**Background**

Builders of hand-pushed trolleys, benches and wire cages fit two swivel castors at one end. They need a matching pair of fixed castors at the other end, so that the load runs straight. This brief is for that fixed castor: one wheel, no swivel, no brake. It works indoors on tile and concrete floors that are mopped, and that carry hair, string and packing thread.

**Goals**

- Carry 90 kg per castor at walking pace, up to 4 km/h, equally well in both directions.
- Cross door sills 5 mm high at full load.
- Take a person's sideways push of 150 N at the floor without lasting bend.
- Hold the wheel's heading within 3° of square to the mounting, with all play taken up one way.
- Roll quietly on hard floors.
- Keep hair and thread out of the bearing.
- Run five years at half a kilometre a day without servicing.
- Let a worn wheel be changed on site with ordinary hand tools.

**Constraints**

- Volume: 100,000 a year.
- The swivel castors at the other end have 125 mm wheels and stand 156 mm from mounting face to floor. Match both within 3 mm.
- Trolley frames are drilled for four M8 bolts, on squares from 58 to 60 mm, with 16 mm washers. A socket must reach the bolts from the wheel side.
- The mounting pad is 85 mm square. Nothing but the wheel may project past it.
- Mass: 0.75 kg at most.
- Screw threads to ISO metric standards.
- The maker is a medium-sized castor firm. It has moulding, turning, welding, press work, die casting, machining, heading, plating and assembly, and buys standard fasteners, bearings, bar, tube and strip from stockists.

---

**Loads, and where the axle goes**

The rated 90 kg is 883 N. For the other two loads I take a little more than the brief asks: 180 N sideways at the floor, and a 6.25 mm step. On a 62.5 mm radius the horizontal force is 883 × 27.2/56.25, or about 430 N, at the axle.

I set the castor out upside down and measure from the mounting face. A height of 156 mm less half a 125 mm wheel puts the axle at 93.5 mm. It stands over the middle of the plate, so there is no trail and both directions behave alike.

**Getting from a square of bolts to a narrow wheel**

The bolts are about 60 mm apart and the wheel is 26 mm wide. One sheet could make plate and legs together, but legs folded up at the edges of a 77 mm plate would stand twice as far apart as the wheel needs. Legs cut from inside the plate would need about 100 mm of metal each, which isn't there. So I use two pressings: a square plate, and a U-shaped fork 38 mm wide.

Welding them before plating would trap plating acid between the lapped faces; welding them afterwards would burn the zinc. I rivet them, already plated, with four 5 mm semi-tubular rivets. Their heads must not touch the trolley, so the middle of the plate is pressed up 2 mm into a platform. The heads are 1.5 mm high and stay 0.5 mm clear of the mounting face. The fork's base sits flat on the platform, so the trolley's weight passes face to face and does not load the rivets.

The plate is 2 mm DC01, 77 mm square. Its four diagonal slots are 9 mm wide and centred on squares from 51 to 62 mm. The washers set the useful range: on a 57 mm square a 16 mm washer clears the fork by 1.5 mm, and on a 61 mm square it reaches the plate's edge.

**The sideways push sizes the fork**

Straight down, each leg carries 442 N. Even beside the axle hole, with about 33 mm² of steel, that is 13 MPa. Sideways is another matter. The clamped axle closes the U into a frame, so each leg takes 90 N and its bending reverses about half way up. Just below the bolt's head the leg is 30 mm wide: 90 N × 38 mm = 3.4 N·m, on a section modulus of 30 × 2²/6 = 20 mm³, gives 170 MPa. In 1.5 mm sheet it would be 300 MPa, too close to yield for so rough a sum. I choose 2 mm S355.

A panel sunk 1 mm into each leg raises its second moment from 33 to about 56 mm⁴. The panel's foot steps down into a gusset that runs on into the bend, so that the form leaves the die. The bend keeps a 3 mm inside radius. Low lips, 4.5 mm high, run round the base between the legs.

At this volume dies are justified. The panels are embossed, the rivet holes pierced and the outline blanked in flat strip; one stroke folds the fork and a second restrikes the bends. The axle holes are pierced after folding, so that they line up.

**A wheel that stays free when the nut is tight**

Nylon running straight on the bolt would rub on thread, and tightening the nut would pinch the hub. I put a steel tube over the bolt, 14 mm outside and 32.4 mm long, and clamp that instead. The hub is 31.6 mm long, which leaves 0.8 mm of end float.

A caged roller bearing would roll more easily, but it needs a larger hub and adds steel that can rust on mopped floors. The plain bore carries 883/(14 × 31.6) = 2.0 MPa. With a friction coefficient of 0.1 it costs 0.1 × 883 × 7.15/63 = 10 N of push. I accept that and put five grease grooves in the 14.3 mm bore.

The centre is moulded PA6, about 60 cm³. The same shape in cast iron would weigh about 0.4 kg and take the castor past its mass limit. Its 3 mm web has ten ribs a side. The mould parts at the web, and two slides form the tyre's channel.

For quiet running the tyre is rubber, 85 Shore A. Curing it on the centre would put hot nylon under moulding pressure, so I cure it alone and stretch it on. Its bore is moulded 3.5 mm smaller than the 95 mm rim, and a bead fills the channel, 6.25 mm deep, so it cannot simply slide off sideways. It is moulded at 123.5 mm and grows to about 126 mm when fitted. Six cavities on a cure of about 12.6 minutes give 28 an hour, or some 3,500 press hours a year.

**Hair and thread**

A rubbing seal would add drag and wear. Instead a thin steel guard stands still on each side, with its edge turned 2 mm into the wheel's recess and 2.75 mm clear of it radially. The guards are clamped between leg and tube, and the bolt centres them. This sheds fibres; it does not keep water out.

**Bought parts and assembly**

I buy an M8 × 55 bolt, class 8.8, and a nylon-ring lock nut. The clamped width is 38 mm and the nut 9.5 mm, so 7.5 mm of bolt stands out. A 50 mm bolt would leave 2.5 mm including its chamfered point, barely two threads. At 12 N·m the clamp is about 12/(0.2 × 0.008) = 7.5 kN. Friction at 0.15 then holds 1.1 kN at each end, against about 490 N from load and sill together. But the nut's ring can take 6 N·m of that torque, and the sideways push brings one leg to 1 kN: the torque must rise to about 17 N·m.

The fork is riveted to the plate. The soaped tyre is pressed over a cone onto the centre, and the greased tube goes in. A dummy pin holds the guards on the tube while the pack slides between the legs. Half a degree of error per leg opens the gap by about 1.5 mm, which the nut draws in. The bolt pushes the pin out, and the nut is tightened.

**Check against the brief**

- **90 kg:** met by calculation in the legs, with 13 MPa beside the axle hole against 355. Not shown in the bore: 2.0 MPa at 0.125 m/s makes 0.25 MPa·m/s, and dry PA6 stands about 0.1. Unless grease is proved to carry it, the hub needs a liner. The tyre is to be tested at this load.
- **5 mm sill:** to be tested, for the blow at walking pace. The steady load of a 6.25 mm step is light: 215 N × 85 mm on each leg's 800 mm³ gives 23 MPa. A 20 mm kerb is outside the rating.
- **150 N sideways:** to be tested. I estimate local peaks near 245 MPa in the fork at 180 N, against a yield of 355. The ribs' edges come close to the yield of damp nylon and may need thickening. The rivets and plate, which take 27 N·m, are still to be worked out.
- **Heading:** missed on paper, and to be tested. The slots on their bolts give 0.5/41 (0.7°), the rivets 0.1/15 (0.4°), the bolt in the legs 0.4/36 (0.6°), the tube on the bolt 0.4/32.4 (0.7°) and the hub 0.3/31.6 (0.5°). Together that is about 3°, and 3.9° with M8 threads at their smallest, 7.76 mm. The tube's clamped ends should square it to the legs, but the 8.4 mm holes must be made closer.
- **Quiet running, thread shedding, five years' wear:** to be tested. The plain bore is the part I trust least.
- **Mopped floors:** open. The zinc's thickness has to be set, and the hub's swelling checked against its 0.8 mm float.
- **Wheel change:** met, with two 13 mm spanners; an 8 mm pin helps.
- **Wheel and height:** met within 3 mm, at about 126 mm and 156.7 mm.
- **Bolt squares:** met, from 57 to 61 mm with washers. On a 58 mm square an 18 mm socket clears the fork by 1 mm.
- **Pad (85 mm):** met. The plate is 77 mm square, and the bolt's end is 36 mm from the middle.
- **Mass:** met, at about 0.63 kg of 0.75: tyre 190 g, fork 165, plate 85, centre 70, guards 55, the rest 65.
- **Volume:** not shown yet. The tyre's 3,500 hours need two shifts or a second press, which the maker must confirm.
- **ISO threads:** met, with a standard M8 bolt and nut.

The main weakness still open is dragging. A fully loaded castor pulled sideways until it skids sees about 0.6 × 883 = 530 N, and I estimate that the legs begin to yield near 260 N. The fork must go to 3 mm, for about 585 N and 0.71 kg in all, and the ribs must grow with it; neither is in the model yet.

design.py (build123d, millimetres) builds the pieces and their assembly, and ends with product, the parts list, where each made piece names the folder of its shop programs. Its other words: bodies: what moves as one, the first standing still; joins: how the copies of a body hold; joints: a tree, each at 0 in the pose drawn; order: each copy with the way it comes from, and how far; show: about six seconds of the product at work; stands: false if it is held, hung or bolted down; mounted: what a wall, door or bench holds; set: formed after fitting; part_of: the larger machine; carries: the load of its use; yearly: how many are made in a year; spec: the ratings, loads, sizes and flows of such a product.

FILE: design.py
"""Fixed-plate castor, 125 mm, rated 90 kg. It stands on its plate, with the axle along X."""
from math import cos, radians, sin, tan

from build123d import *


SHEET = 2  # plate and fork
AXLE_Z = 93.5  # above the mounting face
RATED_N, SIDE_N, KERB_N = 883, 180, 430  # 90 kg; a person's push across the wheel; a 6.25 mm step at the rated load

# Plate: the diagonal slots take M8 bolts (ISO 273 medium clearance) on a 60 square; washer and socket have room from 57 to 61
PLATE_SIDE, PLATE_CORNER = 77, 4.5
SLOT_W, SLOT_INNER, SLOT_OUTER = 9, 25.5, 31
PLATFORM_L, PLATFORM_W, PLATFORM_CORNER, PLATFORM_H = 50, 30, 4, 2  # houses the rivet heads under the fork
FORK_Z = SHEET + PLATFORM_H

# Fork: heights are from its own underside
FORK_W, BASE_L, BASE_BOW_R, BASE_CORNER, BEND_R = 38, 64, 55, 5.5, 5
LIP_H, LIP_BLEND = 4.5, 3.5  # low lips, whose corners lie beyond the leg's edge, ease the notch at its root
LEG_W, LEG_END_R, LEG_TAPER = 49, 11.5, 22
AXLE_H, AXLE_HOLE = AXLE_Z - FORK_Z, 8.4
PANEL_W, PANEL_FOOT, PANEL_NOSE_H, PANEL_NOSE_R, PANEL_TAPER = 19, 11, 69, 4.5, 19
PANEL_DEPTH, PANEL_SLOPE = 1, 45  # a sunk panel stiffens each leg
FOOT_STEP = 0.5  # the panel's foot steps down into a gusset that runs on into the bend, so that it leaves the die
GUSSET_DEPTH = PANEL_DEPTH + FOOT_STEP

# Semi-tubular rivets
RIVET_PITCH = (26, 15)
RIVET_D, RIVET_HOLE, RIVET_BORE, RIVET_GRIP = 5, 5.1, 3, 2 * SHEET  # close holes square the fork on the plate
RIVET_HEAD_D, RIVET_HEAD_H = 9.5, 1.5
CLINCH_D, CLINCH_H = 8, 1.3

# Thread guard: a shallow dish whose skirt stands inside the wheel's recess
GUARD_T, GUARD_FLAT_D = 0.8, 22  # the flat middle is the hub's thrust face
GUARD_HOLE = AXLE_HOLE  # the bolt centres the guard, however far the legs stand open
GUARD_BOSS_D, GUARD_BOSS_H = 31, PANEL_DEPTH + 0.5  # a low boss holds the dish clear of the leg's panel
GUARD_D, GUARD_DISH, GUARD_EDGE_R, GUARD_H = 71, 2.5, 2.5, 6
GUARD_SEAT = FORK_W / 2 - SHEET

# Axle: the nut clamps legs and guards on the tube's ends, and the hub runs free on it
TUBE_D, TUBE_BORE, TUBE_CHAMFER = 14, 8.4, 0.2
TUBE_L = 2 * (GUARD_SEAT - GUARD_T)
BOLT_D, BOLT_PITCH, BOLT_L = 8, 1.25, 55  # ISO 4017 M8, class 8.8
HEX_AF, HEX_CHAMFER, HEAD_H, HEAD_TURN = 13, 0.7, 5.3, 18
NUT_HEX_H, NUT_H, NUT_COLLAR_D = 6.8, 9.5, 12.2  # ISO 7040 M8, class 8

# Wheel centre: nylon, which is its own plain bearing
WHEEL_D, WHEEL_W = 125, 26
RIM_D, RECESS_D, RECESS_EDGE_R = 95, 76.5, 1
WALL, DRAFT, ROOT_R = 3, 1.5, 1
CHANNEL_D = RECESS_D + 2 * WALL  # a channel round the rim keys the tyre
HUB_D, HUB_BORE, END_FLOAT = 20, 14.3, 0.8  # straight bore from a 9/16 inch reamer
HUB_L = TUBE_L - END_FLOAT
RIBS, RIB_T, RIB_DRAFT, RIB_ROOT_R = 10, 2.2, 0.5, 0.8  # web and ribs behind the guards
RIB_TURN = 180 / RIBS
RIB_SPAN_HUB, RIB_SPAN_RIM, RIB_DIP_R = HUB_L - 2, 17.5, 4  # the ribs fall from the hub's ends to pass under the guards' skirts
GREASE_GROOVES, GREASE_W, GREASE_DEPTH = RIBS // 2, 1.5, 0.4  # along the bore, under every second rib

# Tyre: a ring of 85 Shore A, cured alone and stretched over the rim; two serrated bands with a groove between them
TYRE_D = WHEEL_D - 1.5  # as moulded: stretched on the rim it grows by 2.8
SIDEWALL_D, TYRE_EDGE_R = TYRE_D - 3.5, 2.5
TYRE_W = WHEEL_W - 0.2  # the sidewalls lie just behind the rim's faces
TYRE_STRETCH = 3.5  # on diameter, about 4%: bore and bead are drawn that much into the rim
BEAD_SPARE = 0.2  # a side: the bead narrows as it stretches, and must still fill the channel
BAND_SPAN, BAND_H, GROOVE_W, GROOVE_DEPTH = 15, 0.7, 5.4, 0.5
SERRATIONS, SERRATION_DEPTH = 270, 0.5

RIVET_PLACES = [(sx * RIVET_PITCH[0] / 2, sy * RIVET_PITCH[1] / 2) for sx in (-1, 1) for sy in (-1, 1)]
SLOT_ENDS = [((sx * SLOT_INNER, sy * SLOT_INNER), (sx * SLOT_OUTER, sy * SLOT_OUTER)) for sx in (-1, 1) for sy in (-1, 1)]
ON_BASE = (Align.CENTER, Align.CENTER, Align.MIN)


def make_plate():
    with BuildPart() as plate:
        with BuildSketch():
            RectangleRounded(PLATE_SIDE, PLATE_SIDE, PLATE_CORNER)
            for inner, outer in SLOT_ENDS:
                SlotCenterPoint((Vector(inner) + Vector(outer)) / 2, outer, SLOT_W, mode=Mode.SUBTRACT)
        extrude(amount=SHEET)
        # Platform: raised on top, hollow below
        for level, mode in ((SHEET, Mode.ADD), (0, Mode.SUBTRACT)):
            for rise, spread in ((0, PLATFORM_H), (PLATFORM_H, 0)):
                with BuildSketch(Plane.XY.offset(level + rise)):
                    RectangleRounded(PLATFORM_L + 2 * spread, PLATFORM_W + 2 * spread, PLATFORM_CORNER + spread)
            loft(ruled=True, mode=mode)
        with Locations(*RIVET_PLACES):
            Hole(RIVET_HOLE / 2)
    return plate.part


def taper_ends(width, nose_h, nose_r, taper):
    """The heights of shoulder and apex of a taper that ends in a round nose centred at nose_h."""
    apex = nose_h + nose_r / sin(radians(taper))
    return apex - width / 2 / tan(radians(taper)), apex


def tongue(width, nose_h, nose_r, taper):
    """An outline that runs parallel from the base, then tapers to a round nose."""
    shoulder, apex = taper_ends(width, nose_h, nose_r, taper)
    with BuildSketch() as outline:
        Polygon((-width / 2, 0), (width / 2, 0), (width / 2, shoulder), (0, apex), (-width / 2, shoulder), align=None)
        fillet(outline.vertices().group_by(Axis.Y)[1], width / 5)
        fillet(outline.vertices().sort_by(Axis.Y)[-1], nose_r)
    return outline.sketch


def fork_form(inset, bend_r=BEND_R):
    """A solid whose skin is the fork's outer face (inset 0) or its inner face (inset SHEET)."""
    spread = inset * tan(radians(PANEL_SLOPE / 2))  # keeps the panel's wall one sheet thick
    with BuildPart() as form:
        with BuildSketch(Plane.XY.offset(inset)) as base:
            Rectangle(2 * BASE_L, FORK_W)
            for way in (1, -1):
                with Locations((way * (BASE_BOW_R - BASE_L / 2), 0)):
                    Circle(BASE_BOW_R, mode=Mode.INTERSECT)
            fillet(base.vertices(), BASE_CORNER)
            offset(amount=-inset)
        extrude(amount=AXLE_H + 2 * LEG_END_R - inset)
        fillet(form.edges().group_by(Axis.Z)[0], bend_r - inset)
        for side in (Plane.XZ, Plane.XZ.rotated((0, 0, 180))):
            floor = side.offset(FORK_W / 2 - PANEL_DEPTH - inset)
            with BuildSketch(floor):
                add(tongue(PANEL_W + 2 * spread, PANEL_NOSE_H, PANEL_NOSE_R + spread, PANEL_TAPER))
            extrude(amount=SHEET, taper=PANEL_SLOPE - 90, mode=Mode.SUBTRACT)
            with BuildSketch(floor):
                Rectangle(PANEL_W + 2 * spread, 2 * (PANEL_FOOT + spread))
            extrude(amount=-FOOT_STEP, taper=90 - PANEL_SLOPE, mode=Mode.SUBTRACT)
        # The bend keeps its full radius across the gusset and its sloped sides
        brim = PANEL_W / 2 + spread + PANEL_DEPTH / tan(radians(PANEL_SLOPE))
        toe = brim - GUSSET_DEPTH / tan(radians(PANEL_SLOPE))
        for x, sunk in ((-brim, 0), (-toe, GUSSET_DEPTH), (toe, GUSSET_DEPTH), (brim, 0)):
            with BuildSketch(Plane.YZ.offset(x)):
                Rectangle(2 * FORK_W, 2 * bend_r)
                with Locations((0, bend_r)):
                    SlotOverall(FORK_W - 2 * (sunk + inset), 2 * (bend_r - inset), mode=Mode.SUBTRACT)
        loft(ruled=True, mode=Mode.SUBTRACT)
    return form.part


def make_fork():
    with BuildPart() as fork:
        add(fork_form(0))
        add(fork_form(SHEET), mode=Mode.SUBTRACT)
        # Trimmed to the legs and the low lips between them
        with BuildSketch(Plane.XZ) as outline:
            add(tongue(LEG_W, AXLE_H, LEG_END_R, LEG_TAPER))
            Rectangle(2 * BASE_L, 2 * LIP_H)
            fillet(outline.vertices().group_by(Axis.Y)[1].sort_by(Axis.X)[1:-1], LIP_BLEND)
            with Locations((0, AXLE_H)):
                Circle(AXLE_HOLE / 2, mode=Mode.SUBTRACT)
        extrude(amount=FORK_W, both=True, mode=Mode.INTERSECT)
        with Locations(*RIVET_PLACES):
            Hole(RIVET_HOLE / 2)
    return fork.part


def make_rivet():
    """As set: the flat head lies under the plate, and the hollow tail is rolled over on the fork."""
    with BuildPart() as rivet:
        with BuildSketch(Plane.XZ) as section:
            Polygon((0, -RIVET_HEAD_H), (RIVET_HEAD_D / 2, -RIVET_HEAD_H), (RIVET_HEAD_D / 2, 0), (RIVET_D / 2, 0),
                    (RIVET_D / 2, RIVET_GRIP), (CLINCH_D / 2, RIVET_GRIP), (CLINCH_D / 2, RIVET_GRIP + CLINCH_H),
                    (RIVET_BORE / 2, RIVET_GRIP + CLINCH_H), (RIVET_BORE / 2, RIVET_GRIP), (0, RIVET_GRIP), align=None)
            fillet(section.vertices().group_by(Axis.Y)[-1], 0.9 * CLINCH_H)
        revolve(axis=Axis.Z)
    return rivet.part


def guard_form(inset):
    """A solid whose skin is the guard's outer face (inset 0) or its inner face (inset GUARD_T)."""
    rim = GUARD_D / 2 - inset
    with BuildPart() as form:
        with BuildSketch(Plane.XZ) as section:
            Polygon((0, inset), (GUARD_FLAT_D / 2, inset), (GUARD_BOSS_D / 2, GUARD_BOSS_H + inset),
                    (rim, GUARD_DISH + inset), (rim, 2 * GUARD_H), (0, 2 * GUARD_H), align=None)
            fillet(section.vertices().sort_by_distance((rim, 0))[0], GUARD_EDGE_R - inset)
        revolve(axis=Axis.Z)
    return form.part


def make_guard():
    with BuildPart() as guard:
        add(guard_form(0))
        add(guard_form(GUARD_T), mode=Mode.SUBTRACT)
        split(bisect_by=Plane.XY.offset(GUARD_H), keep=Keep.BOTTOM)
        Hole(GUARD_HOLE / 2)
    return guard.part


def make_tube():
    with BuildPart() as tube:
        Cylinder(TUBE_D / 2, TUBE_L)
        chamfer(tube.edges().filter_by(GeomType.CIRCLE), TUBE_CHAMFER)
        Hole(TUBE_BORE / 2)
    return tube.part


def rim_channel(spare=0):
    """Half the section of the channel round the rim, which the tyre fills."""
    side = WHEEL_W / 2 - WALL + spare
    lean = (RIM_D - CHANNEL_D) / 2 * tan(radians(DRAFT))
    with BuildSketch() as channel:
        Polygon((CHANNEL_D / 2, 0), (RIM_D / 2, 0), (RIM_D / 2, side + lean), (CHANNEL_D / 2, side), align=None)
        fillet(channel.vertices().group_by(Axis.X)[0].sort_by(Axis.Y)[-1], ROOT_R)
    return channel.sketch


def ribs():
    """The ribs on one side of the web, deepest at the hub; each dips under the guard's skirt and rises to the rim's flange."""
    with BuildPart() as star:
        with BuildSketch():
            with PolarLocations((HUB_D + RECESS_D) / 4, RIBS, start_angle=RIB_TURN):
                Rectangle((RECESS_D - HUB_D + WALL) / 2, RIB_T)
        extrude(amount=HUB_L / 2, taper=RIB_DRAFT)
        with BuildSketch(Plane.XZ) as profile:
            Polygon((0, 0), (CHANNEL_D / 2, 0), (CHANNEL_D / 2, WHEEL_W / 2 - RECESS_EDGE_R), (GUARD_D / 2, RIB_SPAN_RIM / 2),
                    (HUB_D / 2 - ROOT_R, RIB_SPAN_HUB / 2), (0, RIB_SPAN_HUB / 2), align=None)
            fillet(profile.vertices().sort_by_distance((GUARD_D / 2, RIB_SPAN_RIM / 2))[0], RIB_DIP_R)
        revolve(axis=Axis.Z, mode=Mode.INTERSECT)
    return star.part


def make_centre(bore=HUB_BORE):
    slope = tan(radians(DRAFT))
    with BuildPart() as centre:
        with BuildSketch(Plane.XZ) as section:
            Polygon((0, 0), (RIM_D / 2, 0), (RIM_D / 2, WHEEL_W / 2), (RECESS_D / 2, WHEEL_W / 2),
                    (RECESS_D / 2 - slope * WHEEL_W / 2, WALL / 2), (HUB_D / 2 + slope * HUB_L / 2, WALL / 2),
                    (HUB_D / 2, HUB_L / 2), (0, HUB_L / 2), align=None)
            fillet(section.vertices().group_by(Axis.Y)[1], ROOT_R)
            fillet(section.vertices().sort_by_distance((RECESS_D / 2, WHEEL_W / 2))[0], RECESS_EDGE_R)
            add(rim_channel(), mode=Mode.SUBTRACT)
        revolve(axis=Axis.Z)
        add(ribs())
        fillet(centre.edges(Select.NEW), RIB_ROOT_R)
        with BuildSketch():
            with PolarLocations((HUB_BORE - GREASE_W) / 2 + GREASE_DEPTH, GREASE_GROOVES, start_angle=RIB_TURN):
                Circle(GREASE_W / 2)
        extrude(amount=HUB_L / 2, taper=-RIB_DRAFT, mode=Mode.SUBTRACT)
        mirror(about=Plane.XY)
        Hole(bore / 2)
    return centre.part


def tyre_body():
    """The tyre without the serrations on its bands."""
    crown, band, groove = TYRE_D / 2 - BAND_H, BAND_SPAN / 2, GROOVE_W / 2
    bore = (RIM_D - TYRE_STRETCH) / 2
    with BuildPart() as body:
        with BuildSketch(Plane.XZ) as section:
            Polygon((bore, 0), (crown - GROOVE_DEPTH, 0), (crown - GROOVE_DEPTH, groove - 2 * GROOVE_DEPTH), (crown, groove),
                    (crown, band), (SIDEWALL_D / 2, TYRE_W / 2), (bore, TYRE_W / 2), align=None)
            fillet(section.vertices().group_by(Axis.Y)[-1].sort_by(Axis.X)[-1], TYRE_EDGE_R)
            with Locations((-TYRE_STRETCH / 2, 0)):
                add(rim_channel(BEAD_SPARE))
            mirror(about=Plane.XZ)
        revolve(axis=Axis.Z)
    return body.part


def make_tyre():
    pitch = 360 / SERRATIONS
    tooth = [(TYRE_D / 2, -pitch / 6), (TYRE_D / 2, pitch / 6), (TYRE_D / 2 - SERRATION_DEPTH, pitch / 2)]
    points = [Vector(r, 0).rotate(Axis.Z, n * pitch + turn) for n in range(SERRATIONS) for r, turn in tooth]
    with BuildPart() as tyre:
        add(tyre_body())
        with BuildSketch(Plane.XY.offset(GROOVE_W / 2), Plane.XY.offset(-BAND_SPAN / 2)):
            Polygon(*points, align=None)
            Circle(RIM_D / 2, mode=Mode.SUBTRACT)
        extrude(amount=(BAND_SPAN - GROOVE_W) / 2)
    return tyre.part


def hexagon(height):
    """The hexagon of bolt and nut, with its corners chamfered at the top."""
    with BuildPart() as head:
        Cylinder(HEX_AF / 2 / cos(radians(30)) + 0.1, height, align=ON_BASE)
        chamfer(head.edges().sort_by(Axis.Z)[-1], HEX_CHAMFER, 2 * HEX_CHAMFER, reference=head.faces().filter_by(GeomType.CYLINDER)[0])
        with BuildSketch():
            RegularPolygon(HEX_AF / 2, 6, major_radius=False)
        extrude(amount=height, mode=Mode.INTERSECT)
    return head.part


def make_bolt():
    with BuildPart() as bolt:
        add(hexagon(HEAD_H))
        with BuildSketch():
            Circle(BOLT_D / 2)
        extrude(amount=-BOLT_L)
        chamfer(bolt.edges().sort_by(Axis.Z)[0], HEX_CHAMFER)
    return bolt.part


def make_nut():
    with BuildPart() as nut:
        add(hexagon(NUT_HEX_H))
        Cylinder(NUT_COLLAR_D / 2, NUT_H, align=ON_BASE)
        fillet(nut.edges().sort_by(Axis.Z)[-1], 1)
        Hole(BOLT_D / 2)
    return nut.part


if __name__ == "__main__":
    rivet, guard = make_rivet(), make_guard()
    assembly = Compound(children=[
        Location((0, 0, 0), (0, 0, 90)) * make_plate(),  # Plate-1
        Location((0, 0, FORK_Z), (0, 0, 90)) * make_fork(),  # Fork-1
        *[Location((across, along, PLATFORM_H)) * rivet for along, across in RIVET_PLACES],  # Rivet
        Location((0, 0, AXLE_Z), (0, 90, 0)) * make_centre(),  # Wheel centre-1
        Location((0, 0, AXLE_Z), (0, 90, 0)) * make_tyre(),  # Tyre-1
        Location((0, 0, AXLE_Z), (0, 90, 0)) * make_tube(),  # Axle tube-1
        Location((GUARD_SEAT, 0, AXLE_Z), (0, -90, 0)) * guard,  # Thread guard-1
        Location((-GUARD_SEAT, 0, AXLE_Z), (0, 90, 0)) * guard,  # Thread guard-2
        Location((FORK_W / 2, 0, AXLE_Z), (0, 90, HEAD_TURN)) * make_bolt(),  # Axle bolt-1
        Location((-FORK_W / 2, 0, AXLE_Z), (0, -90, 0)) * make_nut(),  # Lock nut-1
    ])

RIVETS = [f"Rivet-{n + 1}" for n in range(len(RIVET_PLACES))]
TREAD_TOP = [0, 0, AXLE_Z + TYRE_D / 2]  # where the floor bears on the wheel in use
product = {
    "name": "Fixed-plate castor, 125 mm",
    "yearly": 100000,
    "pieces": {
        "Plate": {"folder": "plate", "material": "steel DC01", "finish": "zinc steel"},
        "Fork": {"folder": "fork", "material": "structural steel S355", "finish": "zinc steel"},
        "Rivet": {"folder": "rivet", "material": "cold-heading steel C10C", "finish": "zinc steel", "set": True},
        "Wheel centre": {"folder": "wheel_centre", "material": "PA6", "finish": "#8b8f8d plastic"},
        "Tyre": {"folder": "tyre", "material": "rubber NR", "finish": "black rubber"},
        "Axle tube": {"folder": "axle_tube", "material": "structural steel S355", "finish": "zinc steel"},
        "Thread guard": {"folder": "thread_guard", "material": "steel DC01", "finish": "zinc steel"},
        "Axle bolt": {"bought": f"ISO4017 M{BOLT_D}x{BOLT_L}", "finish": "zinc steel"},
        "Lock nut": {"bought": f"ISO 7040 M{BOLT_D} nylon-insert nut, class 8", "finish": "zinc steel", "material": "steel", "grams": 6,
                     "threads": [{"male": False, "d": BOLT_D, "pitch": BOLT_PITCH, "from": [0, 0, 0], "to": [0, 0, NUT_HEX_H]}]},
    },
    "bodies": {"frame": ["Plate-1", "Fork-1"], "wheel": ["Wheel centre-1", "Tyre-1"]},
    "joins": [["Tyre-1", "Wheel centre-1", "press"], *[[name, "Fork-1", "stake"] for name in RIVETS]],
    "joints": [{"name": "wheel spin", "type": "hinge", "on": "frame", "moves": "wheel", "at": [0, 0, AXLE_Z], "axis": [1, 0, 0]}],
    "order": [
        {"put": ["Plate-1"]},
        {"put": ["Fork-1"], "from": [0, 0, 1], "travel": 20},
        {"put": RIVETS, "from": [0, 0, -1], "travel": 15},
        {"group": "wheel pack", "steps": [
            {"put": ["Wheel centre-1"]},
            {"put": ["Tyre-1"], "from": [1, 0, 0], "travel": 35},  # soaped, and pressed over a cone until its bead drops into the channel
            {"put": ["Axle tube-1"], "from": [1, 0, 0], "travel": 45},  # goes in greased; the grease is no piece
            {"put": ["Thread guard-1"], "from": [1, 0, 0], "travel": 20},
            {"put": ["Thread guard-2"], "from": [-1, 0, 0], "travel": 20}]},
        {"put": ["@wheel pack"], "from": [0, 0, 1], "travel": 85},  # on a dummy pin; the restruck legs stand up to 1.5 open
        {"put": ["Axle bolt-1"], "from": [1, 0, 0], "travel": 65},  # pushes the dummy pin out
        {"put": ["Lock nut-1"], "from": [-1, 0, 0], "travel": 25},  # tightened to 12 N m
    ],
    "show": [{"move": {"wheel spin": 360}, "seconds": 3.5}, {"move": {"wheel spin": 0}, "seconds": 2.5}],
    "carries": [{"on": ["Tyre-1"], "newtons": RATED_N, "at": TREAD_TOP, "way": [0, 0, -1]}],
    "stands": False,
    "mounted": ["Plate-1"],
    "part_of": "trolley",
    "spec": {"size": [PLATE_SIDE, WHEEL_D, AXLE_Z + WHEEL_D / 2],
             "loads": [{"on": "Tyre-1", "newtons": RATED_N, "way": [0, 0, -1], "at": TREAD_TOP},
                       {"on": "Tyre-1", "newtons": SIDE_N, "way": [1, 0, 0], "at": TREAD_TOP},
                       {"on": "Axle tube-1", "newtons": KERB_N, "way": [0, 1, 0], "at": [0, 0, AXLE_Z]}]},
}
